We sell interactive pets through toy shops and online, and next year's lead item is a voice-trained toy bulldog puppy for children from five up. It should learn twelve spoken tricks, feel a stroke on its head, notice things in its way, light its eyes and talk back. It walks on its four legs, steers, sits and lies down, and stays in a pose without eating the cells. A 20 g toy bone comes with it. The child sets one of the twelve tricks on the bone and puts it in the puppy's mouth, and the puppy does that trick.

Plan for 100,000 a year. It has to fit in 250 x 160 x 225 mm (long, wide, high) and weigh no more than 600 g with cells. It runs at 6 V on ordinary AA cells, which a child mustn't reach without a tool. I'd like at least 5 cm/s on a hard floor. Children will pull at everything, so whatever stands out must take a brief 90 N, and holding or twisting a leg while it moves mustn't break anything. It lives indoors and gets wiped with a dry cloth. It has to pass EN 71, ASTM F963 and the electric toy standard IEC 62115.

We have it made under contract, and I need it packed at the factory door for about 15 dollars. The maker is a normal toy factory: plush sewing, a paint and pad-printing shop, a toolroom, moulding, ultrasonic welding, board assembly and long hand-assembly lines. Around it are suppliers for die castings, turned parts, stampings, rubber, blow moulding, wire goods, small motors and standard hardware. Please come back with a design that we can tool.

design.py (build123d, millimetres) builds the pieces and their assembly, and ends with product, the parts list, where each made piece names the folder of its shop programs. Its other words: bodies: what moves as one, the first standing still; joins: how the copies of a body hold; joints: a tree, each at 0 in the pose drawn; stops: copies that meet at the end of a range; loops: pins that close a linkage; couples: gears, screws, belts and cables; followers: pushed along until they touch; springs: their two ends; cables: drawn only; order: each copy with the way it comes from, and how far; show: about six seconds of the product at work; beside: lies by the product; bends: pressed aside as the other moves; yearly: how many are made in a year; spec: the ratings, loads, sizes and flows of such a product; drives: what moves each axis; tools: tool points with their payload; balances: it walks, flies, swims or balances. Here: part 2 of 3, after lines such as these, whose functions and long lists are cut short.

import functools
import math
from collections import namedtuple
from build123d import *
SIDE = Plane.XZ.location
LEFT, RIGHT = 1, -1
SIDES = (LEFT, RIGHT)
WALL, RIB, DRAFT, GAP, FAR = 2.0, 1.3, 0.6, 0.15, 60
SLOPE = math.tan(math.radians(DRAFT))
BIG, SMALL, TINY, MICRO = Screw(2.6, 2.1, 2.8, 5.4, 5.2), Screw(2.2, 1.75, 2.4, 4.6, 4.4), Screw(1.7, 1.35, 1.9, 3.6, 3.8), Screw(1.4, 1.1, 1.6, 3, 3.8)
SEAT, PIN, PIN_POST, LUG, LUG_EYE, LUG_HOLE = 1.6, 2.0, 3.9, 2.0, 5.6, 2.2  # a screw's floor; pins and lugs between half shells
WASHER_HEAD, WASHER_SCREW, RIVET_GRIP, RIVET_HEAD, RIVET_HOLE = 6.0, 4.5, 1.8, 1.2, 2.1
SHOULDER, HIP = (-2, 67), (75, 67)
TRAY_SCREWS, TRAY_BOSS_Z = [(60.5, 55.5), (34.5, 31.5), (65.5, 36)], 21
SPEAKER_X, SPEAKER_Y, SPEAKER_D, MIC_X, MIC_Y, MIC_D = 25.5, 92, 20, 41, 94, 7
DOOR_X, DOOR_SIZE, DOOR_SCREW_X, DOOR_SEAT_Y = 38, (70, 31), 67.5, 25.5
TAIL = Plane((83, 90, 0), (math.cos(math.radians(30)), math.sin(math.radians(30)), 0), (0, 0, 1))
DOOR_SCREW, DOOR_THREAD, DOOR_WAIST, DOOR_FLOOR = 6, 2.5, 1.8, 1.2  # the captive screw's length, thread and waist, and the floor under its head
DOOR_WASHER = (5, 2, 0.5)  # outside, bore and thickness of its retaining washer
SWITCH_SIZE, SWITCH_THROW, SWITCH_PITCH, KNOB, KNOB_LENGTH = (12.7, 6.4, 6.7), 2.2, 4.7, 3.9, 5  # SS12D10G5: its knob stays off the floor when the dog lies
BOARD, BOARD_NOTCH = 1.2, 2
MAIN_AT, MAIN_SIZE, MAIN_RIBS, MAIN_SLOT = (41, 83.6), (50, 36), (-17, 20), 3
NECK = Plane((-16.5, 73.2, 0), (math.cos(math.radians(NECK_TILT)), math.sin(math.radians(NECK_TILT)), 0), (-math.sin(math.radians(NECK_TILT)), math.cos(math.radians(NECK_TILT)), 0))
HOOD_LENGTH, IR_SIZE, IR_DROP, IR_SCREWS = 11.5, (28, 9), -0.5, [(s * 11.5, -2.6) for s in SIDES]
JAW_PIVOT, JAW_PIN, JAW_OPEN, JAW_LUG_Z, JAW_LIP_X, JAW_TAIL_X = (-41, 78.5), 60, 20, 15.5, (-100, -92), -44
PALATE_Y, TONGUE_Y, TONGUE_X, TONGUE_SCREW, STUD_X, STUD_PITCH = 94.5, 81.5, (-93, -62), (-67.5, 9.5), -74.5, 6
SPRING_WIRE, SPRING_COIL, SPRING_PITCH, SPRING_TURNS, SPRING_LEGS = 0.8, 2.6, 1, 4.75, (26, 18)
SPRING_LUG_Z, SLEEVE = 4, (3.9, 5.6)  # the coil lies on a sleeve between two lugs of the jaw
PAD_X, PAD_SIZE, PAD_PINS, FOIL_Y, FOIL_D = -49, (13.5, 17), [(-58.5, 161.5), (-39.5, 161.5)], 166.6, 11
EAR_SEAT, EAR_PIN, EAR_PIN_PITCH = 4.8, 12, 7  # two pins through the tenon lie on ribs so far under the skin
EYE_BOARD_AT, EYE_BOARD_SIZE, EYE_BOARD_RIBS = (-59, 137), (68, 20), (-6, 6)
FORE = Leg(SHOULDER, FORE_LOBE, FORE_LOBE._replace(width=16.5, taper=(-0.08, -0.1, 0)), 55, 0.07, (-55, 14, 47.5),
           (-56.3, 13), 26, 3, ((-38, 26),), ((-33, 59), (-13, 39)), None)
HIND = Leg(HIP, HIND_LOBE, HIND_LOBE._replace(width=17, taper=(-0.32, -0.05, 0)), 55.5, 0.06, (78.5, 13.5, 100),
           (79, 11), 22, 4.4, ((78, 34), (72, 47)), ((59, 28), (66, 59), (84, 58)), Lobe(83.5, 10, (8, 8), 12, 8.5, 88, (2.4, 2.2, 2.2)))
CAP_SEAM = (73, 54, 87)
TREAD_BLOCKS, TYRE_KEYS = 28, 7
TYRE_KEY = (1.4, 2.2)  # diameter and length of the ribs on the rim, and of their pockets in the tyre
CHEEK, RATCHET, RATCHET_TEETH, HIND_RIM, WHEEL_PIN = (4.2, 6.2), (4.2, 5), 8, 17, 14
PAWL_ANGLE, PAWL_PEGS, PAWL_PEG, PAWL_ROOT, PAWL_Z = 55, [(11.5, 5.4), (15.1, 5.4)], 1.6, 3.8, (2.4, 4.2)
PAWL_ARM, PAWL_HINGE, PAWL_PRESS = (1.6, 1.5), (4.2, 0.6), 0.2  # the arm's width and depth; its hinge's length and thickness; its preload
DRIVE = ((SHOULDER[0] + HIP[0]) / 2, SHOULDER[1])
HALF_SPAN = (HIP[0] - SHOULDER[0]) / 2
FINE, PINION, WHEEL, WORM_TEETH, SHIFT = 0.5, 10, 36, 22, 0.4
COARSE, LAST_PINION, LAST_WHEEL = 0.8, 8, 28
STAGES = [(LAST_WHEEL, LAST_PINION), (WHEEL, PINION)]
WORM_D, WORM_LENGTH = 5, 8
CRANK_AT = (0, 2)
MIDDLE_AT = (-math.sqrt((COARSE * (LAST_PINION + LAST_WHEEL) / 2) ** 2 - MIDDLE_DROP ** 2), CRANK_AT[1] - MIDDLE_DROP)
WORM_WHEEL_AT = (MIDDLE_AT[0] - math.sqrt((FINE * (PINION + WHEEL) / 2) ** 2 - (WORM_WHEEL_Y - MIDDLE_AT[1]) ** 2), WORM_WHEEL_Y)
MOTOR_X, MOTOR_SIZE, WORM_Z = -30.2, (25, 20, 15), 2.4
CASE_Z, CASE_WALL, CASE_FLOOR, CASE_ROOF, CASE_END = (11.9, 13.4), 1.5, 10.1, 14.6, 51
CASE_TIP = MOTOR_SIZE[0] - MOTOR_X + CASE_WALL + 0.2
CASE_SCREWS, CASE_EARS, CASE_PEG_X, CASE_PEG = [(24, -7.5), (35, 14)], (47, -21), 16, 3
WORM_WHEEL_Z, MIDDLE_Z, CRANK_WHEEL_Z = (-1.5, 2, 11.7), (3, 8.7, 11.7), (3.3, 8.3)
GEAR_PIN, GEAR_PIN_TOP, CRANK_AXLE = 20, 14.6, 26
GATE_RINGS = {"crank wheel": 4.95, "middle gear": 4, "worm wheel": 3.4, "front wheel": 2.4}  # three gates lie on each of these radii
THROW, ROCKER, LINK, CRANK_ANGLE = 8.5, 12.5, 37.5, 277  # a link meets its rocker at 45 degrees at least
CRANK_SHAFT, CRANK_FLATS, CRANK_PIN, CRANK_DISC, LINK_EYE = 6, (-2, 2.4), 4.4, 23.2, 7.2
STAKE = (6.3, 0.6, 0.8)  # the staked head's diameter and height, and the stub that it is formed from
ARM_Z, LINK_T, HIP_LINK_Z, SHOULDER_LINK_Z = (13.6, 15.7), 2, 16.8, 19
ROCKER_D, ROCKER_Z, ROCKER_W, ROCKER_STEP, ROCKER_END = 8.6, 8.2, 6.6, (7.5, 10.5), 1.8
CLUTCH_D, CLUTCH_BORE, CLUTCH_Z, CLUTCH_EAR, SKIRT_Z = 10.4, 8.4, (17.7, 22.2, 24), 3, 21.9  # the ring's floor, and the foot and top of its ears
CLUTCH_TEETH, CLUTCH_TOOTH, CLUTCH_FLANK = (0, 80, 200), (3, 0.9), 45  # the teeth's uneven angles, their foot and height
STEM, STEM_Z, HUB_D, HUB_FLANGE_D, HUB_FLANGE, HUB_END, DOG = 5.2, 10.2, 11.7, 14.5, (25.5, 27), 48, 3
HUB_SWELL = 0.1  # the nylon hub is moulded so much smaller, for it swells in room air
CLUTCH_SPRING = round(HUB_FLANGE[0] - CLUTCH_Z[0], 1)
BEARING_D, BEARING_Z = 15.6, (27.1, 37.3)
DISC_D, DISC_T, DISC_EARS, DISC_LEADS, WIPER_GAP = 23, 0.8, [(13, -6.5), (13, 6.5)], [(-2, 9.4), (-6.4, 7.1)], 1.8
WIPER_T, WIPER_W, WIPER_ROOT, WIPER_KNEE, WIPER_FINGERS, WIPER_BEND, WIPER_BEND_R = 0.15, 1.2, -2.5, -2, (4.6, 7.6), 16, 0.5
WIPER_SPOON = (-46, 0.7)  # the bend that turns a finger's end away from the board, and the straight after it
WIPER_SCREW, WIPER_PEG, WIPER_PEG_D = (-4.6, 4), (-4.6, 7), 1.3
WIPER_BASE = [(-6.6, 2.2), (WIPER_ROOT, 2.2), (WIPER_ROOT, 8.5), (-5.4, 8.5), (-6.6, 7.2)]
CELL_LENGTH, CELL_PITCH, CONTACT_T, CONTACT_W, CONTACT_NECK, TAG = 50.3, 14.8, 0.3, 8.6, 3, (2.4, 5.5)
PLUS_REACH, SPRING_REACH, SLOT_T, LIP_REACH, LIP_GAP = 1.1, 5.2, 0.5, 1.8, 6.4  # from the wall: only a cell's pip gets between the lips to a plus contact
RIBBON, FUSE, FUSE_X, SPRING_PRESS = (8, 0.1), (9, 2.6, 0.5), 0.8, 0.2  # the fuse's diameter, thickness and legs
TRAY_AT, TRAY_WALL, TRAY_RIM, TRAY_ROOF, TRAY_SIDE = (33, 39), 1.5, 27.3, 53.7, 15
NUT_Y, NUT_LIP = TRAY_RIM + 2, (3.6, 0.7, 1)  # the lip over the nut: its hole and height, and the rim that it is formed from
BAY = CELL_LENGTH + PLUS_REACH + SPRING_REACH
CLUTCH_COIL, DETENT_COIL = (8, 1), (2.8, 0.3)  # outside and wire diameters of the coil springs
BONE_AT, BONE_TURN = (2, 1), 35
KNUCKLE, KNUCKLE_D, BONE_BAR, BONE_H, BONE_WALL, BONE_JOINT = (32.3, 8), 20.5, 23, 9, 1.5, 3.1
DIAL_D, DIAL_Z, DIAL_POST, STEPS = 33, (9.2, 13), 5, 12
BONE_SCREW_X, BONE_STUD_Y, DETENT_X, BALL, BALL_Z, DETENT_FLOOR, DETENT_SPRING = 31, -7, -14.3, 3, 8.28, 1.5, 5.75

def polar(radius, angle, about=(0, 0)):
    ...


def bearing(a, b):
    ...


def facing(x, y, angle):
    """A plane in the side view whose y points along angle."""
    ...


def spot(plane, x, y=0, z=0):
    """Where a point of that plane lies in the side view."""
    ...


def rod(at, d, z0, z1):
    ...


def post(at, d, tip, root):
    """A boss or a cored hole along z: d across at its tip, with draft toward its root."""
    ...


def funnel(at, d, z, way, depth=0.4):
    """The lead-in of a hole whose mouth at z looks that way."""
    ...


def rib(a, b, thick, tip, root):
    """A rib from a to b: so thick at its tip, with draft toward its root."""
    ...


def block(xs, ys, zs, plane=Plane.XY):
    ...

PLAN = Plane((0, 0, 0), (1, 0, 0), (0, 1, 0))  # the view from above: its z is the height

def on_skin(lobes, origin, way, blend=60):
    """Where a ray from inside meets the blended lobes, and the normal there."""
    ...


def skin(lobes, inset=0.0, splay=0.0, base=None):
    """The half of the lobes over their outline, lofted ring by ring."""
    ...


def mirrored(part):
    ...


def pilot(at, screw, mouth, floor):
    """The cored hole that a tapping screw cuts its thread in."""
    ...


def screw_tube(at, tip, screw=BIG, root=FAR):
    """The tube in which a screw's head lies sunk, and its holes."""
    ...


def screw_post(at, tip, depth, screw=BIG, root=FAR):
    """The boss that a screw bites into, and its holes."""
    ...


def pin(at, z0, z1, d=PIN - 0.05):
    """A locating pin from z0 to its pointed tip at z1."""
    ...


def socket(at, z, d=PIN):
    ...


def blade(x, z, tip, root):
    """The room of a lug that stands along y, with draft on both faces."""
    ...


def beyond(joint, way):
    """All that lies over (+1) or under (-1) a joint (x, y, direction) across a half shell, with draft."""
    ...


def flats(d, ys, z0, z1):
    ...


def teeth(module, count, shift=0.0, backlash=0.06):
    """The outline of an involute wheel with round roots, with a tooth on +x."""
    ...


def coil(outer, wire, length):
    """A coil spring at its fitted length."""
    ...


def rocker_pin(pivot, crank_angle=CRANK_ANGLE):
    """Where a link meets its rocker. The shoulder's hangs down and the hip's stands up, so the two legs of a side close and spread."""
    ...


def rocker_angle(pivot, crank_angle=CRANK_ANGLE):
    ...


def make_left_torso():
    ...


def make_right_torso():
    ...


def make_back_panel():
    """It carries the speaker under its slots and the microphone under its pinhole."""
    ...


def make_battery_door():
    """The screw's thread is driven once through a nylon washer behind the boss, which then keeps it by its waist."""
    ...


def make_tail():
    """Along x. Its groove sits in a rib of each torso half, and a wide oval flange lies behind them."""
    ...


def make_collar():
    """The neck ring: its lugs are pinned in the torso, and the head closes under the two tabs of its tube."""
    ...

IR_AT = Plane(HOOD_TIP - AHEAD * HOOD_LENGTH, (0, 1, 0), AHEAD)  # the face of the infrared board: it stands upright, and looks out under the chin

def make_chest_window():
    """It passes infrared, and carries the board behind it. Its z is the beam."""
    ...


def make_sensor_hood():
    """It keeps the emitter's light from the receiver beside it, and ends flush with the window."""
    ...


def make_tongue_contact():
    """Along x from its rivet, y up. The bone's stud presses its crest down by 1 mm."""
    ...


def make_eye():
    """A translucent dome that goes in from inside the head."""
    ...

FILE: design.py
# ---------------------------------------------------------------- legs: each half is built on +z of its seam
OUTER, INNER = 1, -1


def leg_skin(leg, half, inset=0.0):
    return skin((leg.outer if half == OUTER else leg.inner,), inset, half * leg.splay)


def seam_z(leg, at):
    """How far the sloping seam lies out at that place."""
    along = polar(1, leg.outer.tilt)
    return -leg.splay * ((at[0] - leg.outer.x) * along[0] + (at[1] - leg.outer.y) * along[1])


def cheek_z(leg, half):
    return [half * seam_z(leg, leg.wheel) + z for z in CHEEK]


def leg_screw_z(leg):
    """Where the inner shell's tubes meet the outer shell's posts, from the seam inward."""
    return cheek_z(leg, INNER)[1] + 0.05


@functools.cache
def outer_shell(leg):
    """The hub screw goes in from outside; posts reach through the paw's eye to the inner shell."""
    hub_z, meet = HUB_END + WALL - leg.seam, -leg_screw_z(leg)
    tube, holes = screw_tube(leg.pivot, hub_z)
    inside = [tube, *(post(at, BIG.boss, meet, FAR) for at in leg.screws), rib(*(polar(r, leg.outer.tilt + 90, leg.screws[0]) for r in (-4, 4)), RIB, cheek_z(leg, OUTER)[1] + 0.05, FAR),
              *(post(at, PIN_POST, seam_z(leg, at) + 0.15, FAR) for at in leg.pins)]
    mouth = on_skin((leg.outer,), Vector(leg.pivot), Vector(0, 0, 1))[0].Z + seam_z(leg, leg.pivot)
    with BuildPart() as shell:
        add(leg_skin(leg, OUTER))
        add([leg_skin(leg, OUTER, WALL).cut(*inside), beyond(leg.ankle, -1)], mode=Mode.SUBTRACT)
        add([screw_tube(leg.pivot, hub_z, root=3)[0], *(post(at, BIG.boss, meet, 3) for at in leg.screws)])
        add([pin(at, seam_z(leg, at) + 1, seam_z(leg, at) - 3) for at in leg.pins])
        add([*holes, Solid.make_cone(BIG.recess / 2, BIG.recess / 2 + 1.6, 6, Plane((*leg.pivot, mouth - 3)))], mode=Mode.SUBTRACT)
        add([hole for at in leg.screws for hole in screw_post(at, meet, 16)[1]], mode=Mode.SUBTRACT)
    return shell.part


@functools.cache
def inner_shell(leg):
    """Its socket sits on the leg hub, with two keys in the hub's notches."""
    floor, face = leg.seam - HUB_END, leg.seam - BEARING_Z[1] - 0.3
    tubes = [screw_tube(at, leg_screw_z(leg)) for at in leg.screws]
    keys = rib(polar(HUB_D, rocker_angle(leg.pivot), leg.pivot), polar(-HUB_D, rocker_angle(leg.pivot), leg.pivot), DOG - 0.2, floor + 3.5, floor - 1)
    inside = [post(leg.pivot, BEARING_D - 0.2, floor - WALL, FAR), *(tube for tube, _ in tubes), *(post(at, PIN_POST, 0.15 - seam_z(leg, at), FAR) for at in leg.pins)]
    with BuildPart() as shell:
        add(leg_skin(leg, INNER))
        add(post(leg.pivot, BEARING_D - 0.4, face, floor - 1))
        add([leg_skin(leg, INNER, WALL).cut(*inside), beyond(leg.ankle, -1)], mode=Mode.SUBTRACT)
        add([post(leg.pivot, HUB_D + 0.15, floor, FAR) - (keys - rod(leg.pivot, HUB_D - 4, 0, FAR)), rod(leg.pivot, BIG.clear, 0, floor)], mode=Mode.SUBTRACT)
        add([funnel(leg.pivot, HUB_D + 0.3, face, 1), *(hole for _, holes in tubes for hole in holes)], mode=Mode.SUBTRACT)
        add([hole for at in leg.pins for hole in socket(at, 0.15 - seam_z(leg, at))], mode=Mode.SUBTRACT)
    return shell.part


def hind_cover(way):
    with BuildPart() as cover:
        add(outer_shell(HIND))
        add(beyond(CAP_SEAM, -way), mode=Mode.SUBTRACT)
    return cover.part


def pawl_plane(leg):
    return facing(*leg.wheel, leg.ankle[2] + PAWL_ANGLE)


def heel_skin(leg, half, inset=0.0):
    return skin((leg.heel,), inset, half * leg.splay).translate((0, 0, half * seam_z(leg, leg.heel)))


def wheel_slot(leg, half):
    return rod(leg.wheel, leg.wheel_d + 1.2, -5, half * seam_z(leg, leg.wheel) + leg.tread / 2 + 0.5)


def cheek(leg, z0, z1):
    ankle = facing(*leg.ankle)
    x, y, _ = ankle.to_local_coords(Vector(leg.screws[0]))
    with BuildPart() as plate:
        with BuildSketch(ankle.offset(z0)):
            Polygon((-7, -1), (3, -1), (9, 8), (9, y - 4), (x + 3, y + 2), (x - 3, y + 2), (-7, 6), align=None)
            with Locations((x, y)):
                Circle(4.1)
        extrude(amount=z1 - z0)
    return plate.part


@functools.cache
def paw(leg, half):
    """Half a paw holds one end of the wheel's pin, and its cheek reaches up to a post of the leg."""
    ankle, (low, high), middle, eye = facing(*leg.ankle), cheek_z(leg, half), half * seam_z(leg, leg.wheel), leg.screws[0]
    inside = [rib(spot(ankle, -25, -1.1), spot(ankle, 25, -1.1), 2.4, low, FAR), post(leg.wheel, 4.6, low, FAR)]
    room = leg_skin(leg, half, WALL).fuse(heel_skin(leg, half, WALL)) if leg.heel else leg_skin(leg, half, WALL)
    with BuildPart() as foot:
        add(leg_skin(leg, half))
        if leg.heel:
            add(heel_skin(leg, half))
        add([room.cut(*inside), beyond(leg.ankle, 1), wheel_slot(leg, half)], mode=Mode.SUBTRACT)
        add([cheek(leg, low, high), post(eye, 8, middle, low + 0.5)])
        add([post(eye, BIG.boss + 0.3, -3, 10), rod(leg.wheel, PIN, low, low + 3), rod(leg.wheel, 2 * RATCHET[1] + 0.7, -5, low)], mode=Mode.SUBTRACT)
    return foot.part


def paw_with_pegs(leg, half):
    """The half on the dog's left of each wheel carries the pawl."""
    middle = half * seam_z(leg, leg.wheel)
    with BuildPart() as foot:
        add(paw(leg, half))
        add([pin(spot(pawl_plane(leg), *at), middle + CHEEK[0] + 0.5, middle + PAWL_Z[0] - 0.4, PAWL_PEG + 0.04) for at in PAWL_PEGS])
    return foot.part


def make_left_fore_outer():
    return outer_shell(FORE)


def make_right_fore_outer():
    return mirrored(outer_shell(FORE))


def make_left_fore_inner():
    return mirrored(inner_shell(FORE))


def make_right_fore_inner():
    return inner_shell(FORE)


def make_left_hip_cap():
    return hind_cover(1)


def make_right_hip_cap():
    return mirrored(hind_cover(1))


def make_left_shank_cover():
    return hind_cover(-1)


def make_right_shank_cover():
    return mirrored(hind_cover(-1))


def make_left_hind_inner():
    return mirrored(inner_shell(HIND))


def make_right_hind_inner():
    return inner_shell(HIND)


def make_left_fore_paw_outer():
    return paw_with_pegs(FORE, OUTER)


def make_left_fore_paw_inner():
    return mirrored(paw(FORE, INNER))


def make_right_fore_paw_outer():
    return mirrored(paw(FORE, OUTER))


def make_right_fore_paw_inner():
    return paw_with_pegs(FORE, INNER)


def make_left_hind_paw_outer():
    return paw_with_pegs(HIND, OUTER)


def make_left_hind_paw_inner():
    return mirrored(paw(HIND, INNER))


def make_right_hind_paw_outer():
    return mirrored(paw(HIND, OUTER))


def make_right_hind_paw_inner():
    return paw_with_pegs(HIND, INNER)


def ratchet_wheel(d, edge):
    """A disc with a ratchet on +z that lets it turn anticlockwise only."""
    with BuildPart() as wheel:
        Cylinder(d / 2, FORE.tread)
        fillet(wheel.edges().filter_by(GeomType.CIRCLE), edge)
        add(rod((0, 0), 4.6, 0.15 - CHEEK[0], 0))
        with BuildSketch():
            Polygon(*(polar(r, 93 + 360 * k / RATCHET_TEETH + lag) for k in range(RATCHET_TEETH) for r, lag in ((RATCHET[0], 0), (RATCHET[1], 0), (RATCHET[1], 5))), align=None)
        extrude(amount=CHEEK[0] - 0.15)
        add(rod((0, 0), PIN + 0.1, -5, 5), mode=Mode.SUBTRACT)
    return wheel.part


def make_front_wheel():
    return ratchet_wheel(FORE.wheel_d, 1.3)


def tyre_keys():
    d, length = TYRE_KEY
    return [rod(polar(HIND_RIM / 2, 180 + 360 * k / TYRE_KEYS), d, -length / 2, length / 2) for k in range(TYRE_KEYS)]


def make_hind_wheel():
    """Ribs round its rim key the tyre."""
    with BuildPart() as wheel:
        add([ratchet_wheel(HIND_RIM, 0.3), *tyre_keys()])
    return wheel.part


def make_tyre():
    """It is stretched over the rim's ribs. Their pockets are closed at both ends, so that it can't walk off sideways."""
    with BuildPart() as tyre:
        with BuildSketch():
            Circle(HIND.wheel_d / 2)
            with PolarLocations(HIND.wheel_d / 2, TREAD_BLOCKS, 180 / TREAD_BLOCKS):
                Circle(0.55, mode=Mode.SUBTRACT)
            Circle(HIND_RIM / 2 - 0.04, mode=Mode.SUBTRACT)
        extrude(amount=HIND.tread / 2, both=True)
        add(tyre_keys(), mode=Mode.SUBTRACT)
    return tyre.part


def make_pawl():
    """About the wheel's axis: a stiff arm on a short springy hinge, clear of the paw. Its tip presses into the gap behind a tooth."""
    ((x, y), (end, _)), (width, depth), (length, thin) = PAWL_PEGS, PAWL_ARM, PAWL_HINGE
    tip, knuckle = RATCHET[0] - PAWL_PRESS, x - PAWL_ROOT / 2 - length
    with BuildPart() as pawl:
        with BuildSketch():
            Polygon((0, tip), (knuckle - 1.5, y - depth / 2), (knuckle, y - thin / 2), (x, y - thin / 2),
                    (x, y + thin / 2), (knuckle, y + thin / 2), (knuckle - 1.5, y + depth / 2), (0, tip + depth), align=None)
        extrude(amount=width)
        with BuildSketch():
            with Locations(((x + end) / 2, y)):
                SlotCenterToCenter(end - x, PAWL_ROOT)
        extrude(amount=PAWL_Z[1] - PAWL_Z[0])
        add([rod(at, PAWL_PEG, 0, FAR) for at in PAWL_PEGS], mode=Mode.SUBTRACT)
    return pawl.part


# ---------------------------------------------------------------- drive
def make_gearbox_half():
    """It holds one side's gears. The other side's half is the same piece, turned end for end."""
    inner, outer = CASE_Z
    floor, roof, motor_end = CASE_FLOOR + CASE_WALL / 2 - 0.05, CASE_ROOF + CASE_WALL / 2, -MOTOR_X + MOTOR_SIZE[0]
    (ear_x, ear_y), (top_x, top_y) = CASE_EARS, CASE_SCREWS[1]
    ends, tight, easy = (-1, 1), PIN - 0.03, PIN + 0.05
    pins = [(MIDDLE_AT, MIDDLE_Z[0]), (WORM_WHEEL_AT, WORM_WHEEL_Z[0])]  # each is pressed home in a blind boss of this half, and slips into a blind post of the other
    tubes, posts = [screw_tube(at, 0, SMALL, outer) for at in CASE_SCREWS], [screw_post((-x, y), 0, 9, SMALL, inner) for x, y in CASE_SCREWS]
    with BuildPart() as half:
        with BuildSketch(Plane.XY.offset(inner)):
            Rectangle(2 * CASE_END + 0.6, 2 * floor + CASE_WALL + 0.2)
            with Locations((0, roof / 2)):
                Rectangle(2 * top_x, roof + CASE_WALL + 0.2)
            Rectangle(2 * CASE_TIP, 8.4)
            with Locations([(s * ear_x, (ear_y - floor) / 2) for s in ends]):
                SlotCenterToCenter(-floor - ear_y, BIG.boss + 2, rotation=90)
            with Locations([(s * top_x, top_y) for s in ends]):
                Circle(3.9)
        extrude(amount=outer - inner)
        add([rib((-CASE_END, -floor), (CASE_END, -floor), RIB, 0, inner), rib((-top_x, roof), (top_x, roof), RIB, 0, inner)])
        for s in ends:  # the motors' cradles
            add([rib((s * (top_x - 2), floor), (s * CASE_END, floor), RIB, 0, inner), rib((s * (-MOTOR_X - 0.8), -floor), (s * (-MOTOR_X - 0.8), 2), RIB, 3.1, inner),
                 rib((s * (motor_end + 0.8), -4), (s * (motor_end + 0.8), 4), RIB, 5.1, inner),
                 Solid.make_cone(BIG.boss / 2 + 0.1, BIG.boss / 2 + 0.4, inner, Plane((s * ear_x, ear_y, 0))), rib((s * (ear_x + 0.5), ear_y), (s * (ear_x + 0.5), -floor), RIB, 0.5, inner),
                 post((s * HALF_SPAN, 0), ROCKER_D + 2.8, MOTOR_SIZE[2] / 2 + 0.05, inner), rib((s * (CASE_END - 1), -floor), (s * (CASE_END - 1), floor), RIB, MOTOR_SIZE[2] / 2 + 0.05, inner)])
        add([rib((s * x, math.copysign(floor, y)), (s * x, y), SMALL.boss - 0.2, 0, inner) for x, y in CASE_SCREWS for s in ends])
        add(post(CRANK_AT, CRANK_SHAFT + 2.2, CRANK_WHEEL_Z[1] + 0.2, inner))
        add([boss for (x, y), z in pins for boss in (post((-x, y), PIN_POST + 0.3, 0.2 - z, inner), post((x, y), PIN_POST + 0.3, GEAR_PIN_TOP + 1.1, outer))])
        add([post((CRANK_AT[0] + x, CRANK_AT[1] + y), TINY.boss, CRANK_WHEEL_Z[0] - WIPER_GAP, inner) for x, y in DISC_EARS])
        add([*(tube for tube, _ in tubes), *(boss for boss, _ in posts)])
        add([pin((-CASE_END + 8, -floor - 1.6), 1, -2.5), *(post((s * (CASE_END - 8), -floor - 1.6), PIN_POST, 0, outer) for s in ends)])
        add([*(hole for _, holes in (*tubes, *posts) for hole in holes), *socket((CASE_END - 8, -floor - 1.6), 0)], mode=Mode.SUBTRACT)
        add([post((s * HALF_SPAN, 0), ROCKER_D + 0.15, ROCKER_Z - 1, outer) for s in ends], mode=Mode.SUBTRACT)
        add([pilot((s * ear_x, ear_y), BIG, outer, 0) for s in ends], mode=Mode.SUBTRACT)
        add([post(CRANK_AT, CRANK_SHAFT + 0.15, CRANK_WHEEL_Z[1], outer), *(hole for at, _ in pins for hole in (rod(at, tight, inner, GEAR_PIN_TOP), funnel(at, tight, inner, -1, 0.2)))], mode=Mode.SUBTRACT)
        add([hole for (x, y), z in pins for hole in (post((-x, y), easy, GEAR_PIN - GEAR_PIN_TOP + 0.3, -z), funnel((-x, y), easy, 0.2 - z, -1, 0.5))], mode=Mode.SUBTRACT)
        add([pilot((CRANK_AT[0] + x, CRANK_AT[1] + y), TINY, 1, 7) for x, y in DISC_EARS], mode=Mode.SUBTRACT)
        add(block((-2.5, 2.5), (roof - 2, roof + 2), (-1, 1.2)), mode=Mode.SUBTRACT)
        add(rod(MIDDLE_AT, 2 * GATE_RINGS["middle gear"] + 2.6, inner, inner + 0.4) - rod(MIDDLE_AT, PIN_POST + 1.5, 0, outer), mode=Mode.SUBTRACT)  # clear of the gear's gate marks
        add([PLAN * rod((s * CASE_PEG_X, 0), CASE_PEG + 0.15, -floor - 2, -floor + 2) for s in ends], mode=Mode.SUBTRACT)  # for the battery tray's pegs
    return half.part


def gates(name, z):
    return [(*polar(GATE_RINGS[name], 40 + 120 * k), z) for k in range(3)]


def compound_gear(wheel, wheel_z, pinion, pinion_z, *hub):
    """Its bore is narrowest in the middle, where the mould's two pins meet."""
    ends = min(*wheel_z, *pinion_z), max(*wheel_z, *pinion_z)
    with BuildPart() as gear:
        for outline, (z0, z1) in ((wheel, wheel_z), (pinion, pinion_z)):
            extrude(Plane.XY.offset(z0) * outline, amount=z1 - z0)
        add(hub)
        add([post((0, 0), PIN + 0.05, sum(ends) / 2, z) for z in ends], mode=Mode.SUBTRACT)
    return gear.part


def make_worm_wheel():
    low, shoulder, high = WORM_WHEEL_Z
    hub = post((0, 0), FINE * (PINION + 3), MIDDLE_Z[1] - 0.3, shoulder)
    return compound_gear(teeth(FINE, WORM_TEETH, backlash=0.04), (low, shoulder), teeth(FINE, PINION, SHIFT), (MIDDLE_Z[1] - 0.3, high), hub)


def make_middle_gear():
    return compound_gear(teeth(FINE, WHEEL, -SHIFT), MIDDLE_Z[1:], teeth(COARSE, LAST_PINION, SHIFT), MIDDLE_Z[:2])


def make_crank_wheel():
    """The wiper is screwed to its inner face."""
    low, high = CRANK_WHEEL_Z
    with BuildPart() as wheel:
        extrude(Plane.XY.offset(low) * teeth(COARSE, LAST_WHEEL, -SHIFT), amount=high - low)
        add(post((0, 0), 16.4, low + 2.2, high).cut(post((0, 0), 11.6, high, low), post((WIPER_SCREW[0], -WIPER_SCREW[1]), MICRO.boss + 1, high, low)), mode=Mode.SUBTRACT)
        add(pin((WIPER_PEG[0], -WIPER_PEG[1]), low + 1, low - 1, WIPER_PEG_D))
        add([flats(CRANK_SHAFT + 0.05, [1.01 * y for y in CRANK_FLATS], low, high), rod((WIPER_SCREW[0], -WIPER_SCREW[1]), MICRO.pilot, low, high)], mode=Mode.SUBTRACT)
    return wheel.part


def crank_blank(stub=STAKE[2]):
    """As moulded, with a stub beyond its wheel."""
    top = pin_top(SHOULDER_LINK_Z)
    with BuildPart() as crank:
        add(flats(CRANK_SHAFT, CRANK_FLATS, CRANK_WHEEL_Z[0] - stub, CRANK_WHEEL_Z[1]))
        if stub:
            chamfer(crank.edges().group_by(Axis.Z)[0], 0.3)
        with BuildSketch(Plane.XY.offset(ARM_Z[0])):
            Circle(CRANK_DISC / 2)
        extrude(amount=ARM_Z[1] - ARM_Z[0])
        add([post((0, 0), CRANK_SHAFT, CRANK_WHEEL_Z[1], ARM_Z[0]), rod((THROW, 0), CRANK_PIN + 0.6, ARM_Z[1], HIP_LINK_Z - 0.2), post((THROW, 0), CRANK_PIN - 0.1, top, ARM_Z[1])])
        add([post((0, 0), PIN + 0.03, ARM_Z[0], 0), pilot((THROW, 0), SMALL, top, ARM_Z[1])], mode=Mode.SUBTRACT)
    return crank.part


def make_crank():
    """Two unequal flats drive it, so the wheel and its wiper go on one way only. The stub is hot-staked over the wheel."""
    face = CRANK_WHEEL_Z[0]
    with BuildPart() as crank:
        add([crank_blank(0), rod((0, 0), STAKE[0], face - STAKE[1], face)])
        add(post((0, 0), PIN + 0.03, ARM_Z[0], 0), mode=Mode.SUBTRACT)
    return crank.part


def make_link():
    with BuildPart() as link:
        with BuildSketch():
            with Locations((LINK / 2, 0)):
                Rectangle(LINK, 5)
            with Locations((0, 0), (LINK, 0)):
                Circle(LINK_EYE / 2)
                Circle(CRANK_PIN / 2 + 0.08, mode=Mode.SUBTRACT)
        extrude(amount=LINK_T)
        chamfer(link.edges().filter_by(GeomType.CIRCLE).filter_by(lambda edge: edge.radius < CRANK_PIN / 2 + 0.1), 0.3)
    return link.part


def clutch_teeth():
    """Teeth with sloping flanks, which ride out when a leg is forced. They are unevenly spaced, so they seat again in one place only."""
    with BuildPart() as crown:
        for angle in CLUTCH_TEETH:
            with BuildSketch(Plane.YZ.rotated((0, 0, angle)).offset(2.2)):
                with Locations((0, ARM_Z[1])):
                    Trapezoid(*CLUTCH_TOOTH, CLUTCH_FLANK, align=(Align.CENTER, Align.MIN))
            extrude(amount=CLUTCH_D / 2 - 2.1)
    return crown.part


def pin_top(link_z):
    """Where the screw that keeps a link on its pin bears; its tip stays inside the rocker's end."""
    return link_z - 0.2 - ROCKER_END + WASHER_SCREW


def rocker(link_z):
    """Its end is stepped out and short, to pass the battery tray and the gearbox's bosses."""
    top, (inner, outer), seat = pin_top(link_z), ROCKER_STEP, link_z - 0.2
    with BuildPart() as lever:
        with BuildSketch(Plane.XZ):
            Polygon((0, ARM_Z[0]), (outer, ARM_Z[0]), (outer + 0.1, seat - ROCKER_END), (ROCKER, seat - ROCKER_END), (ROCKER, seat), (inner, seat), (inner - 0.1, ARM_Z[1]), (0, ARM_Z[1]), align=None)
        extrude(amount=ROCKER_W / 2, both=True)
        add([rod((0, 0), CLUTCH_D + 0.8, *ARM_Z), rod((ROCKER, 0), CRANK_PIN + 0.4, seat - ROCKER_END, seat)])
        add([post((0, 0), ROCKER_D, ROCKER_Z, ARM_Z[0]), clutch_teeth(), rod((ROCKER, 0), CRANK_PIN, seat, top)])
        add([post((0, 0), STEM + 0.15, STEM_Z, FAR), rod((0, 0), WASHER_HEAD + 0.3, 0, STEM_Z), pilot((ROCKER, 0), SMALL, top, ARM_Z[0])], mode=Mode.SUBTRACT)
    return lever.part


def make_shoulder_rocker():
    return rocker(SHOULDER_LINK_Z)


def make_hip_rocker():
    return rocker(HIP_LINK_Z)

def make_clutch_ring():
    """A cup round the spring. Its two ears slide in the hub's skirt, further out than the teeth, so that their friction cannot lock it."""
    floor, foot, top = CLUTCH_Z
    with BuildPart() as ring:
        add([post((0, 0), CLUTCH_D - 0.15, ARM_Z[1], top), block([s * (HUB_FLANGE_D / 2 - 0.3) for s in SIDES], [s * CLUTCH_EAR / 2 for s in SIDES], (foot, top))])
        add([post((0, 0), CLUTCH_BORE - 0.1, floor, top), rod((0, 0), STEM + 0.4, ARM_Z[1], floor), funnel((0, 0), STEM + 0.4, floor, 1, 0.2), clutch_teeth()], mode=Mode.SUBTRACT)
    return ring.part


def make_clutch_spring():
    return coil(*CLUTCH_COIL, CLUTCH_SPRING)


def make_leg_hub():
    """The stem carries the clutch, whose ring drives the slots of the skirt. The tube runs in the torso, and its notches drive the leg."""
    with BuildPart() as hub:
        add([post((0, 0), HUB_FLANGE_D - 0.1, SKIRT_Z, HUB_FLANGE[1]), post((0, 0), HUB_D - HUB_SWELL, HUB_END, HUB_FLANGE[1])])
        add([post((0, 0), CLUTCH_D + 0.4, HUB_FLANGE[0], SKIRT_Z), rib((-HUB_D, 0), (HUB_D, 0), CLUTCH_EAR + 0.1, HUB_FLANGE[0], SKIRT_Z)], mode=Mode.SUBTRACT)
        add(post((0, 0), STEM, STEM_Z, HUB_FLANGE[0]))
        chamfer([hub.edges().sort_by(Axis.Z)[end] for end in (0, -1)], 0.3)
        add(post((0, 0), HUB_D - 3, HUB_FLANGE[1] + 0.5, HUB_END) - post((0, 0), BIG.boss, HUB_END, HUB_FLANGE[1]), mode=Mode.SUBTRACT)
        add(rib((-HUB_D, 0), (HUB_D, 0), DOG, HUB_END - 3.7, HUB_END) - rod((0, 0), HUB_D - 4.5, 0, FAR), mode=Mode.SUBTRACT)
        add([pilot((0, 0), BIG, HUB_END, HUB_END - 17), pilot((0, 0), SMALL, STEM_Z, HUB_FLANGE[0])], mode=Mode.SUBTRACT)
    return hub.part


WIPER_ARM = (WIPER_GAP - WIPER_T - (2 * WIPER_BEND_R + WIPER_T) * (1 - math.cos(math.radians(WIPER_BEND)))) / math.sin(math.radians(WIPER_BEND))
WIPER_BENDS = [(WIPER_BEND, WIPER_ARM), WIPER_SPOON]


def make_wiper():
    """Two fingers bridge the position board's ring and one of its pads. Their ends are spooned, and run either way in contact grease."""
    heading = 0
    with BuildPart() as finger:
        with BuildLine():
            straight = Line((WIPER_ROOT, WIPER_T / 2), (WIPER_KNEE, WIPER_T / 2))
            for angle, length in WIPER_BENDS:
                bend = JernArc(straight @ 1, straight % 1, WIPER_BEND_R + WIPER_T / 2, angle)
                heading += angle
                straight = PolarLine(bend @ 1, length, heading)
        with BuildSketch(Plane.YZ.offset(WIPER_ROOT)):
            Rectangle(WIPER_T, WIPER_W, align=(Align.MIN, Align.CENTER))
        sweep()
    with BuildPart() as wiper:
        with BuildSketch():
            Polygon(*WIPER_BASE, align=None)
            for at, d in ((WIPER_SCREW, MICRO.clear), (WIPER_PEG, WIPER_PEG_D + 0.1)):
                with Locations(at):
                    Circle(d / 2, mode=Mode.SUBTRACT)
        extrude(amount=WIPER_T)
        add([Plane.XZ.offset(-y) * finger.part for y in WIPER_FINGERS])
    return wiper.part


# ---------------------------------------------------------------- battery tray and boards
CELL_ROWS = [TRAY_AT[1] + s * CELL_PITCH / 2 for s in (-1, 1)]


def bay(wall=0.0):
    """The room for four LR6 cells, 14.5 x 50.5 at most, or with wall its outside."""
    x, half = TRAY_AT[0], BAY / 2 + wall - (TRAY_ROOF + wall - CELL_ROWS[0]) * SLOPE
    return PLAN * rib((x - half, 0), (x + half, 0), 2 * (TRAY_SIDE + wall), TRAY_ROOF + wall, TRAY_RIM)


def tray_pilot(at, side):
    return pilot(at, BIG, side * TRAY_BOSS_Z, side * (TRAY_SIDE - 0.1))


def at_end(end, reach, zs, tip, root):
    """A prism that stands along y by the bay's front (-1) or rear (+1) wall, between two reaches from it."""
    x = TRAY_AT[0] + end * (BAY / 2 - sum(reach) / 2)
    return PLAN * rib((x, -zs[0]), (x, -zs[1]), reach[1] - reach[0], tip, root)


def contact_seats(end, way):
    """The lower (-1) or upper (+1) contacts slide into these from the rim or through the roof, behind two lips each."""
    floor, mouth = TRAY_AT[1] + way * (CELL_PITCH - CONTACT_W) / 2, TRAY_ROOF + TRAY_WALL + 1 if way > 0 else TRAY_RIM - 1
    columns = [[side * CELL_PITCH / 2 + s * width / 2 for s in SIDES] for width in (CONTACT_W + 0.1, LIP_GAP) for side in SIDES]
    return [*(at_end(end, (0, SLOT_T), zs, floor, mouth) for zs in columns[:2]),
            *(at_end(end, (SLOT_T / 2, SPRING_REACH + 0.3), zs, floor, mouth) for zs in columns[2:]),
            at_end(end, (0, SPRING_REACH + 0.3), (-CELL_PITCH / 2, CELL_PITCH / 2), TRAY_AT[1] + way * (CELL_PITCH - CONTACT_NECK - 0.4) / 2, mouth)]


def contact_lips(end):
    """A thick end wall, in which the seats are cut. The cells' pips pass it in two grooves."""
    grooves = [at_end(end, (SLOT_T, 2 * LIP_REACH), [side * CELL_PITCH / 2 + s * (LIP_GAP / 2 - 0.1) for s in SIDES], CELL_ROWS[1], TRAY_RIM - 1) for side in SIDES]
    return at_end(end, (-0.6, LIP_REACH - 0.2), (-TRAY_SIDE - 0.6, TRAY_SIDE + 0.6), TRAY_RIM, TRAY_ROOF + 0.5).cut(*grooves)


def tag_notches():
    """The upper contacts' tags come out through these in the front wall."""
    return [at_end(-1, (-2 * TRAY_WALL, SLOT_T / 2), [side * CELL_PITCH / 2 + s * (TAG[0] / 2 + 0.5) for s in SIDES], CELL_ROWS[1] + CONTACT_W / 2, TRAY_ROOF + TRAY_WALL + 1) for side in SIDES]


def tray_blank(boss=NUT_LIP[2]):
    """As moulded, with the nut's pocket open. It is the chassis too: three screws go into it from each side."""
    nut, rear, top = (DOOR_SCREW_X, 0), TRAY_AT[0] + BAY / 2 + 0.5, TRAY_ROOF + TRAY_WALL
    (top_x, top_y), _, (low_x, low_y) = TRAY_SCREWS
    with BuildPart() as tray:
        with BuildSketch(Plane.XY.offset(TRAY_SIDE)):
            Polygon((rear, TRAY_RIM), (low_x - 1, TRAY_RIM), (low_x - 1, TRAY_RIM + 1), (low_x + 3.6, TRAY_RIM + 1), (low_x + 3.2, low_y + 3), (top_x + 3, top_y + 3.2), (top_x - 3, top_y + 3.2), (top_x - 7, top - 1), (rear, top - 1), align=None)
        extrude(amount=TRAY_WALL + 0.5)
        add(blade(rear, TRAY_SIDE + TRAY_WALL - 0.2, top_y + 4, TRAY_RIM), mode=Mode.INTERSECT)
        add([post(at, BIG.boss, TRAY_BOSS_Z, TRAY_SIDE + 1) for at in TRAY_SCREWS])
        mirror(about=Plane.XY)
        add([bay(TRAY_WALL), block((rear, DOOR_SCREW_X + 4.2), (TRAY_RIM, TRAY_RIM + 2), (-5, 5)), PLAN * post(nut, 8, NUT_Y + 2 + boss, NUT_Y)])
        with BuildSketch(PLAN.offset(NUT_Y)):
            with Locations(nut):
                RegularPolygon(2.55, 6, major_radius=False)
        extrude(amount=3, mode=Mode.SUBTRACT)
        add([bay(), PLAN * rod(nut, 2.7, TRAY_RIM, TRAY_RIM + 3), *(tray_pilot(at, side) for at in TRAY_SCREWS for side in SIDES)], mode=Mode.SUBTRACT)
        add([*(contact_lips(end) for end in (-1, 1)), *(PLAN * pin((DRIVE[0] + s * CASE_PEG_X, 0), top - 0.5, top + 2.2, CASE_PEG) for s in SIDES)])
        add([seat for end in (-1, 1) for way in (-1, 1) for seat in contact_seats(end, way)], mode=Mode.SUBTRACT)
        add(tag_notches(), mode=Mode.SUBTRACT)
    return tray.part


def make_battery_tray():
    """The rim of the nut's pocket is hot-staked over the nut."""
    nut, (hole, height, _) = (DOOR_SCREW_X, 0), NUT_LIP
    with BuildPart() as tray:
        add([tray_blank(height), PLAN * rod(nut, 7, NUT_Y + 2, NUT_Y + 2 + height)])
        add(PLAN * rod(nut, hole, NUT_Y + 2, FAR), mode=Mode.SUBTRACT)
    return tray.part


def notched_board(size, notches):
    """Its notches sit on ribs of the half shells."""
    with BuildPart() as board:
        with BuildSketch():
            Rectangle(*size)
            with Locations(notches):
                RectangleRounded(*((2, 2 * BOARD_NOTCH) if abs(notches[0][1]) == size[1] / 2 else (2 * BOARD_NOTCH, 2)), 0.5, mode=Mode.SUBTRACT)
        extrude(amount=BOARD)
    return board.part


def make_main_board():
    """It slides in past the position boards' leads, which stand in its slot."""
    with BuildPart() as board:
        add(notched_board(MAIN_SIZE, [(x, s * MAIN_SIZE[1] / 2) for x in MAIN_RIBS for s in SIDES]))
        with BuildSketch():
            with Locations((DRIVE[0] - MAIN_AT[0], MAIN_SIZE[1] / 2)):
                SlotCenterToCenter(MAIN_SIZE[1], MAIN_SLOT, rotation=90)
        extrude(amount=BOARD, mode=Mode.SUBTRACT)
    return board.part


def make_eye_board():
    return notched_board(EYE_BOARD_SIZE, [(s * EYE_BOARD_SIZE[0] / 2, y) for y in EYE_BOARD_RIBS for s in SIDES])


def make_infrared_board():
    with BuildPart() as board:
        with BuildSketch():
            with Locations((0, IR_DROP)):
                Rectangle(*IR_SIZE)
            with Locations(IR_SCREWS):
                Circle(TINY.clear / 2, mode=Mode.SUBTRACT)
        extrude(amount=BOARD)
    return board.part


def make_position_board():
    """Twelve pads on a ladder of resistors, for each crank and for the bone's dial."""
    with BuildPart() as board:
        with BuildSketch():
            Circle(DISC_D / 2)
            with Locations([(x - 3, y) for x, y in DISC_EARS]):
                SlotCenterToCenter(6, 4.6)
            with Locations(DISC_EARS):
                Circle(TINY.clear / 2, mode=Mode.SUBTRACT)
            Circle(DIAL_POST / 2 + 0.3, mode=Mode.SUBTRACT)
        extrude(amount=DISC_T)
    return board.part


# ---------------------------------------------------------------- bone
BONE_DISC_Z = DIAL_Z[0] - WIPER_GAP - DISC_T
BONE_STUDS = [(k * STUD_PITCH, BONE_STUD_Y) for k in (-1, 0, 1)]


def bone_outline(inset, z0, z1):
    with BuildPart() as slab:
        with BuildSketch(Plane.XY.offset(z0)) as outline:
            Rectangle(2 * KNUCKLE[0], BONE_BAR)
            Circle(DIAL_D / 2 + 0.5)
            with GridLocations(2 * KNUCKLE[0], 2 * KNUCKLE[1], 2, 2):
                Circle(KNUCKLE_D / 2)
            fillet(outline.vertices().filter_by(lambda v: abs(abs(v.Y) - BONE_BAR / 2) < 0.01 or abs(v.Y) < 0.01 and abs(v.X) > KNUCKLE[0]), 1)
            offset(amount=-inset)
        extrude(amount=z1 - z0)
    return slab.part


def bone_shell():
    """Half the bone's outside, open toward +z."""
    with BuildPart() as shell:
        add(bone_outline(0, 0, BONE_H / 2))
        fillet(shell.edges().group_by(Axis.Z)[0], 2)
        add(bone_outline(BONE_WALL, BONE_WALL, BONE_H), mode=Mode.SUBTRACT)
    return shell.part


def stud_pocket(wall, z0, z1):
    """The hollow under the bone in which the tongue's contacts meet its studs."""
    with BuildPart() as pocket:
        with BuildSketch(Plane.XY.offset(z0)):
            with Locations(BONE_STUDS[1]):
                SlotCenterToCenter(2 * STUD_PITCH, 9 + 2 * wall)
        extrude(amount=z1 - z0)
    return pocket.part


def make_bone_base():
    screws = [screw_tube((s * BONE_SCREW_X, 0), -BONE_JOINT, TINY, 0) for s in SIDES]
    with BuildPart() as base:
        add(bone_shell())
        add([post((0, 0), DIAL_POST - 0.1, DIAL_Z[1] - 1.5, 1), post((DETENT_X, 0), BALL + 2.2, BONE_H - 0.2, 1), stud_pocket(RIB, 1, RIVET_HEAD + 0.1 + RIVET_GRIP)])
        add([*(post(at, TINY.boss, BONE_DISC_Z, 1) for at in DISC_EARS), *(pin(at, BONE_DISC_Z, BONE_DISC_Z + DISC_T, TINY.d) for at in DISC_EARS), post((0, 0), DIAL_POST + 2, BONE_DISC_Z, 1)])
        add([*(tube.mirror(Plane.XY) for tube, _ in screws)])
        add([hole.mirror(Plane.XY) for _, holes in screws for hole in holes], mode=Mode.SUBTRACT)
        add([stud_pocket(0, 0, RIVET_HEAD + 0.1), *(rod(at, RIVET_HOLE, 0, 5) for at in BONE_STUDS)], mode=Mode.SUBTRACT)
        add([pilot((0, 0), SMALL, DIAL_Z[1] - 1.5, BONE_WALL), post((DETENT_X, 0), BALL, DETENT_FLOOR, BONE_H)], mode=Mode.SUBTRACT)
    return base.part


def make_bone_top():
    """It is drawn face down, as it is moulded."""
    with BuildPart() as top:
        add(bone_shell())
        add([post((s * BONE_SCREW_X, 0), TINY.boss, BONE_H - BONE_JOINT, 1) for s in SIDES])
        add([rod((0, 0), DISC_D + 1, 0, 2), rod((DETENT_X, 0), BALL + 2.6, 0, 2), *(pilot((s * BONE_SCREW_X, 0), TINY, BONE_H - BONE_JOINT, 1) for s in SIDES)], mode=Mode.SUBTRACT)
    return top.part


def make_dial():
    low, high = DIAL_Z
    with BuildPart() as dial:
        with Locations((0, 0, low)):
            Cylinder(DIAL_D / 2, high - low, align=(Align.CENTER, Align.CENTER, Align.MIN))
        fillet(dial.edges().sort_by(Axis.Z)[-1], 1)
        add(rod((0, 0), 2 * (-DETENT_X - 1.7), low, high - 1.8).cut(rod((0, 0), 9.4, 0, FAR), block((-7, -2), (-8.6, -2), (0, FAR))), mode=Mode.SUBTRACT)
        add(pin((WIPER_PEG[0], -WIPER_PEG[1]), low + 1, low - 1, WIPER_PEG_D))
        add([rod((0, 0), DIAL_POST + 0.2, 0, FAR), rod((0, 0), WASHER_HEAD + 0.3, high - 1.6, FAR), rod((WIPER_SCREW[0], -WIPER_SCREW[1]), MICRO.pilot, low, high - 0.7)], mode=Mode.SUBTRACT)
        with BuildSketch(*(Plane.YZ.rotated((0, 0, 360 * k / STEPS)).offset(-DETENT_X - 2) for k in range(STEPS))):  # the detent's notches
            Polygon((-1.2, low), (1.2, low), (0, low + 1.2), align=None)
        extrude(amount=3.6, mode=Mode.SUBTRACT)
        with BuildSketch(Plane.XY.offset(high - 0.2)):  # the ticks between the twelve tricks
            with PolarLocations(10.8, STEPS, 180 / STEPS):
                Rectangle(9, 0.5)
        extrude(amount=1, mode=Mode.SUBTRACT)
    return dial.part


def make_detent_spring():
    return coil(*DETENT_COIL, DETENT_SPRING)


# ---------------------------------------------------------------- bought parts
def make_tapping_screw(d, length, head=None):
    """Pan head with a cross recess; with head, a washer head of that diameter."""
    across, height = head or 1.9 * d, 1.5 if head else 0.8 * d
    with BuildPart() as screw:
        with BuildSketch(Plane.XZ):
            rim = [(across / 2, 0.5), (0.9 * d, 0.5)] if head else [(across / 2, height / 2)]
            Polygon((0, -length), (0.1 * d, -length), (d / 2, 0.8 * d - length), (d / 2, 0), (across / 2, 0), *rim, (0.65 * d, height), (0, height), align=None)
        revolve(axis=Axis.Z)
        with BuildSketch(Plane.XY.offset(height / 3)):
            Rectangle(d, d / 5)
            Rectangle(d / 5, d)
        extrude(amount=height, mode=Mode.SUBTRACT)
    return screw.part


def make_door_screw():
    """Captive: its waist runs in the door's washer."""
    with BuildPart() as screw:
        add([rod((0, 0), 2.5, -DOOR_SCREW, DOOR_THREAD - DOOR_SCREW), rod((0, 0), DOOR_WAIST, -DOOR_SCREW, 0), rod((0, 0), 5, 0, 2.1)])
        fillet(screw.edges().sort_by(Axis.Z)[-1], 1)
        add([block((-1.3, 1.3), (-0.25, 0.25), (0.8, 3)), block((-0.25, 0.25), (-1.3, 1.3), (0.8, 3))], mode=Mode.SUBTRACT)
    return screw.part


def make_door_washer():
    outside, bore, thick = DOOR_WASHER
    with BuildPart() as washer:
        add(rod((0, 0), outside, 0, thick) - rod((0, 0), bore, 0, thick))
    return washer.part


def make_nut():
    with BuildPart() as nut:
        with BuildSketch():
            RegularPolygon(2.5, 6, major_radius=False)
            Circle(1.25, mode=Mode.SUBTRACT)
        extrude(amount=2)
    return nut.part


def make_rivet():
    with BuildPart() as rivet:
        with BuildSketch(Plane.XZ):
            with BuildLine():
                Polyline((1.75, 0), (1, 0), (1, -RIVET_GRIP), (1.75, -RIVET_GRIP))
                TangentArc((0, -RIVET_GRIP - RIVET_HEAD), (1.75, -RIVET_GRIP), tangent=(1, 0))
                TangentArc((0, RIVET_HEAD), (1.75, 0), tangent=(1, 0))
                Line((0, RIVET_HEAD), (0, -RIVET_GRIP - RIVET_HEAD))
            make_face()
        revolve(axis=Axis.Z)
    return rivet.part


def make_steel_pin(length):
    with BuildPart() as dowel:
        add(rod((0, 0), PIN, 0, length))
        chamfer(dowel.edges().filter_by(GeomType.CIRCLE), 0.2)
    return dowel.part


def make_motor():
    """130 size, with its two solder tags."""
    length, d, across = MOTOR_SIZE
    with BuildPart() as motor:
        add([flats(d, (-across / 2, across / 2), -length, 0), rod((0, 0), 10, -length - 2, -length), rod((0, 0), 6, 0, 1.6)])
        add([block((s * 6.8, s * 7.1), (-1, 1), (-length - 2, -length)) for s in SIDES])
        add(rod((0, 0), 2.05, -length, 2), mode=Mode.SUBTRACT)
    return motor.part


def make_motor_shaft():
    with BuildPart() as shaft:
        add(rod((0, 0), 2, 0.1 - MOTOR_SIZE[0], 9.5))
    return shaft.part


def make_worm():
    """One start, right-handed; its groove passes +x at z = 0."""
    lead, r = math.pi * FINE, WORM_D / 2
    width = [lead / 4 + 0.02 + h * FINE * math.tan(math.radians(20)) for h in (-1.25, 1.2)]
    with BuildPart() as groove:
        with BuildSketch(Plane.XZ):
            Polygon((r - 1.25 * FINE, -width[0]), (r + 1.2 * FINE, -width[1]), (r + 1.2 * FINE, width[1]), (r - 1.25 * FINE, width[0]), align=None)
        sweep(path=Edge.make_helix(lead, lead, r), is_frenet=True)
    with BuildPart() as worm:
        add(rod((0, 0), WORM_D + 2 * FINE, 0, WORM_LENGTH).rotate(Axis.Z, 40))
        for k in range(-1, 6):
            add(groove.part.translate((0, 0, k * lead)), mode=Mode.SUBTRACT)
        add(rod((0, 0), 1.98, -1, FAR), mode=Mode.SUBTRACT)
    return worm.part


def make_cell():
    r, pip, shoulder = 14.3 / 2, 5.1 / 2, CELL_LENGTH - 1.2
    with BuildPart() as cell:
        with BuildSketch(Plane.XZ):
            Polygon((0, 0), (r - 0.4, 0), (r, 0.5), (r, shoulder - 0.5), (r - 0.4, shoulder), (pip, shoulder), (pip, CELL_LENGTH), (0, CELL_LENGTH), align=None)
        revolve(axis=Axis.Z)
    return cell.part


def contact_plate(spring):
    """A battery contact's barbed plate, with a dimple or a conical spring at its fitted length."""
    with BuildPart() as contact:
        with BuildSketch():
            Rectangle(CONTACT_W, CONTACT_W)
            Rectangle(CONTACT_W + 0.25, 1)
        extrude(amount=CONTACT_T)
        with BuildSketch(Plane.XZ):
            if spring:
                Polygon((2.3, CONTACT_T), (2.9, CONTACT_T), (2, SPRING_REACH + SPRING_PRESS), (1.4, SPRING_REACH + SPRING_PRESS), align=None)
            else:
                Polygon((0, CONTACT_T), (2.2, CONTACT_T), (1.2, PLUS_REACH), (0, PLUS_REACH), align=None)
        revolve(axis=Axis.Z)
    return contact.part


def tagged_contact(spring):
    """Its solder tag is bent back from the edge at +y."""
    with BuildPart() as contact:
        add([contact_plate(spring), block((-TAG[0] / 2, TAG[0] / 2), (CONTACT_W / 2, CONTACT_W / 2 + CONTACT_T), (-TAG[1], CONTACT_T))])
    return contact.part


def make_cell_terminal():
    return tagged_contact(False)


def make_cell_spring():
    return tagged_contact(True)


def make_cell_bridge():
    with BuildPart() as bridge:
        add([contact_plate(side == RIGHT).translate((side * CELL_PITCH / 2, 0, 0)) for side in SIDES])
        add(block((-CELL_PITCH / 4, CELL_PITCH / 4), (-CONTACT_NECK / 2, CONTACT_NECK / 2), (0, CONTACT_T)))
    return bridge.part


def make_cell_fuse():
    """Its legs are splayed from one row's tag to the other's, and end in a lap of solder."""
    (d, thick, leg), rise = FUSE, (CELL_PITCH + CONTACT_W) / 2
    with BuildPart() as fuse:
        add(Plane((0, 0, 0), z_dir=(CELL_PITCH / 2, rise, 0)) * rod((0, 0), leg, -2 * rise, 2 * rise) & block((-FAR, FAR), (-rise, rise), (-leg, leg)))
        add([rod((0, 0), d, -thick / 2, thick / 2), *(block([s * (CELL_PITCH + w) / 2 for w in (-TAG[0], TAG[0])], (s * (rise - 2 * leg), s * rise), (-1.5, 1.5)) for s in SIDES)])
    return fuse.part


def make_cell_ribbon():
    """Stuck to one wall of the bay, it runs over the upper cells and down the other wall. A pull on its end brings them out."""
    width, thick = RIBBON
    wall = [(side * (TRAY_SIDE + (TRAY_ROOF - y) * SLOPE), y) for side, y in ((1, TRAY_RIM + 1), (1, TRAY_ROOF), (-1, TRAY_ROOF), (-1, TRAY_RIM), (-1, TRAY_RIM - 2.5))]
    with BuildPart() as ribbon:
        with BuildSketch():
            Polygon(*wall[:4], (wall[4][0] + 1, wall[4][1]), (wall[4][0] + 1 + thick, wall[4][1]), *((x - math.copysign(thick, x), min(y, TRAY_ROOF - thick)) for x, y in wall[3::-1]), align=None)
        extrude(amount=width / 2, both=True)
    return ribbon.part


def make_jaw_sleeve():
    with BuildPart() as sleeve:
        add(rod((0, 0), SLEEVE[0], -SLEEVE[1] / 2, SLEEVE[1] / 2) - rod((0, 0), PIN + 0.1, -FAR, FAR))
    return sleeve.part


def make_speaker():
    with BuildPart() as speaker:
        add([rod((0, 0), SPEAKER_D, -2, 0), rod((0, 0), 12, -4, -2)])
        add(Solid.make_cone(4, SPEAKER_D / 2 - 1.5, 1.2, Plane((0, 0, -1.2))), mode=Mode.SUBTRACT)
    return speaker.part


def make_microphone():
    with BuildPart() as microphone:
        add(rod((0, 0), MIC_D, -3.5, 0))
    return microphone.part


def make_touch_foil():
    with BuildPart() as foil:
        add(rod((0, 0), FOIL_D, -0.1, 0))
    return foil.part


def make_switch():
    (length, height, width), half = SWITCH_SIZE, SWITCH_THROW / 2
    with BuildPart() as switch:
        add([block((-length / 2, length / 2), (0, height), (-width / 2, width / 2)), *(block((k * SWITCH_PITCH - 0.25, k * SWITCH_PITCH + 0.25), (height, height + 3), (-0.8, 0.8)) for k in (-1, 0, 1))])
        add([block((-3.6 - half, 3.6 + half), (1, 3), (-2.55, 2.55)), block((-KNOB / 2 - half, KNOB / 2 + half), (0, 1), (-KNOB / 2 - 0.05, KNOB / 2 + 0.05))], mode=Mode.SUBTRACT)
    return switch.part


def make_switch_knob():
    with BuildPart() as knob:
        add([block((-3.5, 3.5), (1.05, 2.95), (-2.5, 2.5)), block((-KNOB / 2, KNOB / 2), (-KNOB_LENGTH, 1.05), (-KNOB / 2, KNOB / 2))])
    return knob.part


def make_ball():
    with BuildPart() as ball:
        Sphere(BALL / 2)
    return ball.part


# ---------------------------------------------------------------- where the copies lie
OVER = Rot(180, 0, 0)
HAND = {LEFT: "Left", RIGHT: "Right"}
LEGS = [(side, leg) for side in SIDES for leg in (FORE, HIND)]
GEARBOX = {side: SIDE * Pos(*DRIVE) * Rot(0, 90 - 90 * side, 0) for side in SIDES}
MOTOR_AT = Plane((MOTOR_X, 0, 0), (0, 1, 0), (1, 0, 0)).location
CRANK_PIN_AT = polar(THROW, CRANK_ANGLE, (DRIVE[0] + CRANK_AT[0], DRIVE[1] + CRANK_AT[1]))
IN_COLLAR, BONE = SIDE * NECK.location, Pos(*BONE_AT) * Rot(0, 0, BONE_TURN)
ON_WINDOW = IN_COLLAR * IR_AT.location
ON_EYE_BOARD = SIDE * Plane((*EYE_BOARD_AT, 0), (0, 0, 1), (-1, 0, 0)).location
CELLS = [(y, side * CELL_PITCH / 2, side) for y in CELL_ROWS for side in SIDES]  # y, z, and the end that plus points to


def outward(side, at, z=0.0, angle=0.0):
    """A place on one side of the dog, with its z pointing out."""
    return SIDE * Pos(*at, side * z) * Rot(0, 0, angle) * Rot(90 - 90 * side, 0, 0)


def level(x, y, z=0.0):
    """A place with its z pointing up."""
    return SIDE * Pos(x, y, z) * PLAN.location


def across(side, plane):
    """That plane, or its like on the right side."""
    return SIDE * Plane(*(Vector(v.X, v.Y, side * v.Z) for v in (plane.origin, plane.x_dir, plane.z_dir))).location


def tray_end(end, y, z):
    """A place on the front (-1) or rear (+1) wall of the battery tray, with its z pointing into the bay; in front its y points away from the other row."""
    return SIDE * Plane((TRAY_AT[0] + end * BAY / 2, y, z), (0, 0, 1 if end > 0 or y < TRAY_AT[1] else -1), (-end, 0, 0)).location


def wheel_place(side, leg):
    return SIDE * Pos(0, 0, side * (leg.seam + seam_z(leg, leg.wheel))) * pawl_plane(leg).location


def link_z(leg):
    return SHOULDER_LINK_Z if leg == FORE else HIP_LINK_Z


def gear_train(side):
    """Where crank wheel, middle gear, worm wheel and worm lie, with their teeth in mesh."""
    angles = [CRANK_ANGLE if side == LEFT else 180 - CRANK_ANGLE]
    centres = (CRANK_AT, MIDDLE_AT, WORM_WHEEL_AT)
    for wheel_at, pinion_at, (wheel, pinion) in zip(centres, centres[1:], STAGES):
        line = bearing(wheel_at, pinion_at)
        angles.append(line + 180 + side * 180 / pinion - (angles[-1] - line) * wheel / pinion)
    worm = 360 * (MOTOR_X + WORM_Z - WORM_WHEEL_AT[0]) / (math.pi * FINE) - (angles[-1] - 270) * WORM_TEETH
    return [*(GEARBOX[side] * Pos(*at) * Rot(0, 0, angle % 360) for at, angle in zip(centres, angles)), GEARBOX[side] * MOTOR_AT * Pos(0, 0, WORM_Z) * Rot(0, 0, worm % 360)]


TRAIN = {side: gear_train(side) for side in SIDES}
WIPERS = [*(TRAIN[side][0] * Pos(0, 0, CRANK_WHEEL_Z[0]) * OVER for side in SIDES), BONE * Pos(0, 0, DIAL_Z[0]) * OVER]
DISCS = [*(GEARBOX[side] * Pos(*CRANK_AT, CRANK_WHEEL_Z[0] - WIPER_GAP - DISC_T) for side in SIDES), BONE * Pos(0, 0, BONE_DISC_Z)]
HUBS = [outward(side, leg.pivot, 0, rocker_angle(leg.pivot)) for side, leg in LEGS]
LEG_SCREWS = [outward(side, at, leg.seam - leg_screw_z(leg) - SEAT) * OVER for side, leg in LEGS for at in leg.screws]
LINK_SCREWS = [outward(side, at, pin_top(z)) for side in SIDES for at, z in ((CRANK_PIN_AT, SHOULDER_LINK_Z), (rocker_pin(SHOULDER), SHOULDER_LINK_Z), (rocker_pin(HIP), HIP_LINK_Z))]
CELL_PLACES = [tray_end(end, y, z) * Pos(0, 0, PLUS_REACH + CELL_LENGTH) * OVER for y, z, end in CELLS]
ACROSS_BAY = SIDE * Plane((0, 0, 0), (0, 0, 1), (-1, 0, 0)).location
JAW_SPRING_AT = SIDE * Pos(*JAW_PIVOT, -SPRING_PITCH * SPRING_TURNS / 2) * Rot(0, 0, 180)

if __name__ == "__main__":
    eye, pawl, tyre, link, wiper, rivet, cell = make_eye(), make_pawl(), make_tyre(), make_link(), make_wiper(), make_rivet(), make_cell()
    front_wheel, hind_wheel, gearbox_half, position_board = make_front_wheel(), make_hind_wheel(), make_gearbox_half(), make_position_board()
    crank, crank_wheel, middle_gear, worm_wheel, worm = make_crank(), make_crank_wheel(), make_middle_gear(), make_worm_wheel(), make_worm()
    shoulder_rocker, hip_rocker, clutch_ring, clutch_spring, leg_hub = make_shoulder_rocker(), make_hip_rocker(), make_clutch_ring(), make_clutch_spring(), make_leg_hub()
    motor, motor_shaft, cell_bridge, cell_terminal = make_motor(), make_motor_shaft(), make_cell_bridge(), make_cell_terminal()
    cell_spring, tongue_contact, ear_pin = make_cell_spring(), make_tongue_contact(), make_steel_pin(EAR_PIN)
    gear_pin, wheel_pin, washer_screw = make_steel_pin(GEAR_PIN), make_steel_pin(WHEEL_PIN), make_tapping_screw(SMALL.d, WASHER_SCREW, WASHER_HEAD)
    torso_screw, shell_screw, hub_screw = (make_tapping_screw(BIG.d, length) for length in (7, 8, 10))
    case_screw = make_tapping_screw(SMALL.d, 6.5)
    wiper_screw, board_screw, bone_screw = make_tapping_screw(MICRO.d, 3), make_tapping_screw(TINY.d, 5), make_tapping_screw(TINY.d, 6)
    assembly = Compound(children=[
        SIDE * make_left_torso(),  # Left torso-1
        SIDE * make_right_torso(),  # Right torso-1
        SIDE * make_back_panel(),  # Back panel-1
        SIDE * make_battery_door(),  # Battery door-1
        SIDE * TAIL.location * make_tail(),  # Tail-1
        IN_COLLAR * make_collar(),  # Collar-1
        ON_WINDOW * make_chest_window(),  # Chest window-1
        ON_WINDOW * make_sensor_hood(),  # Sensor hood-1
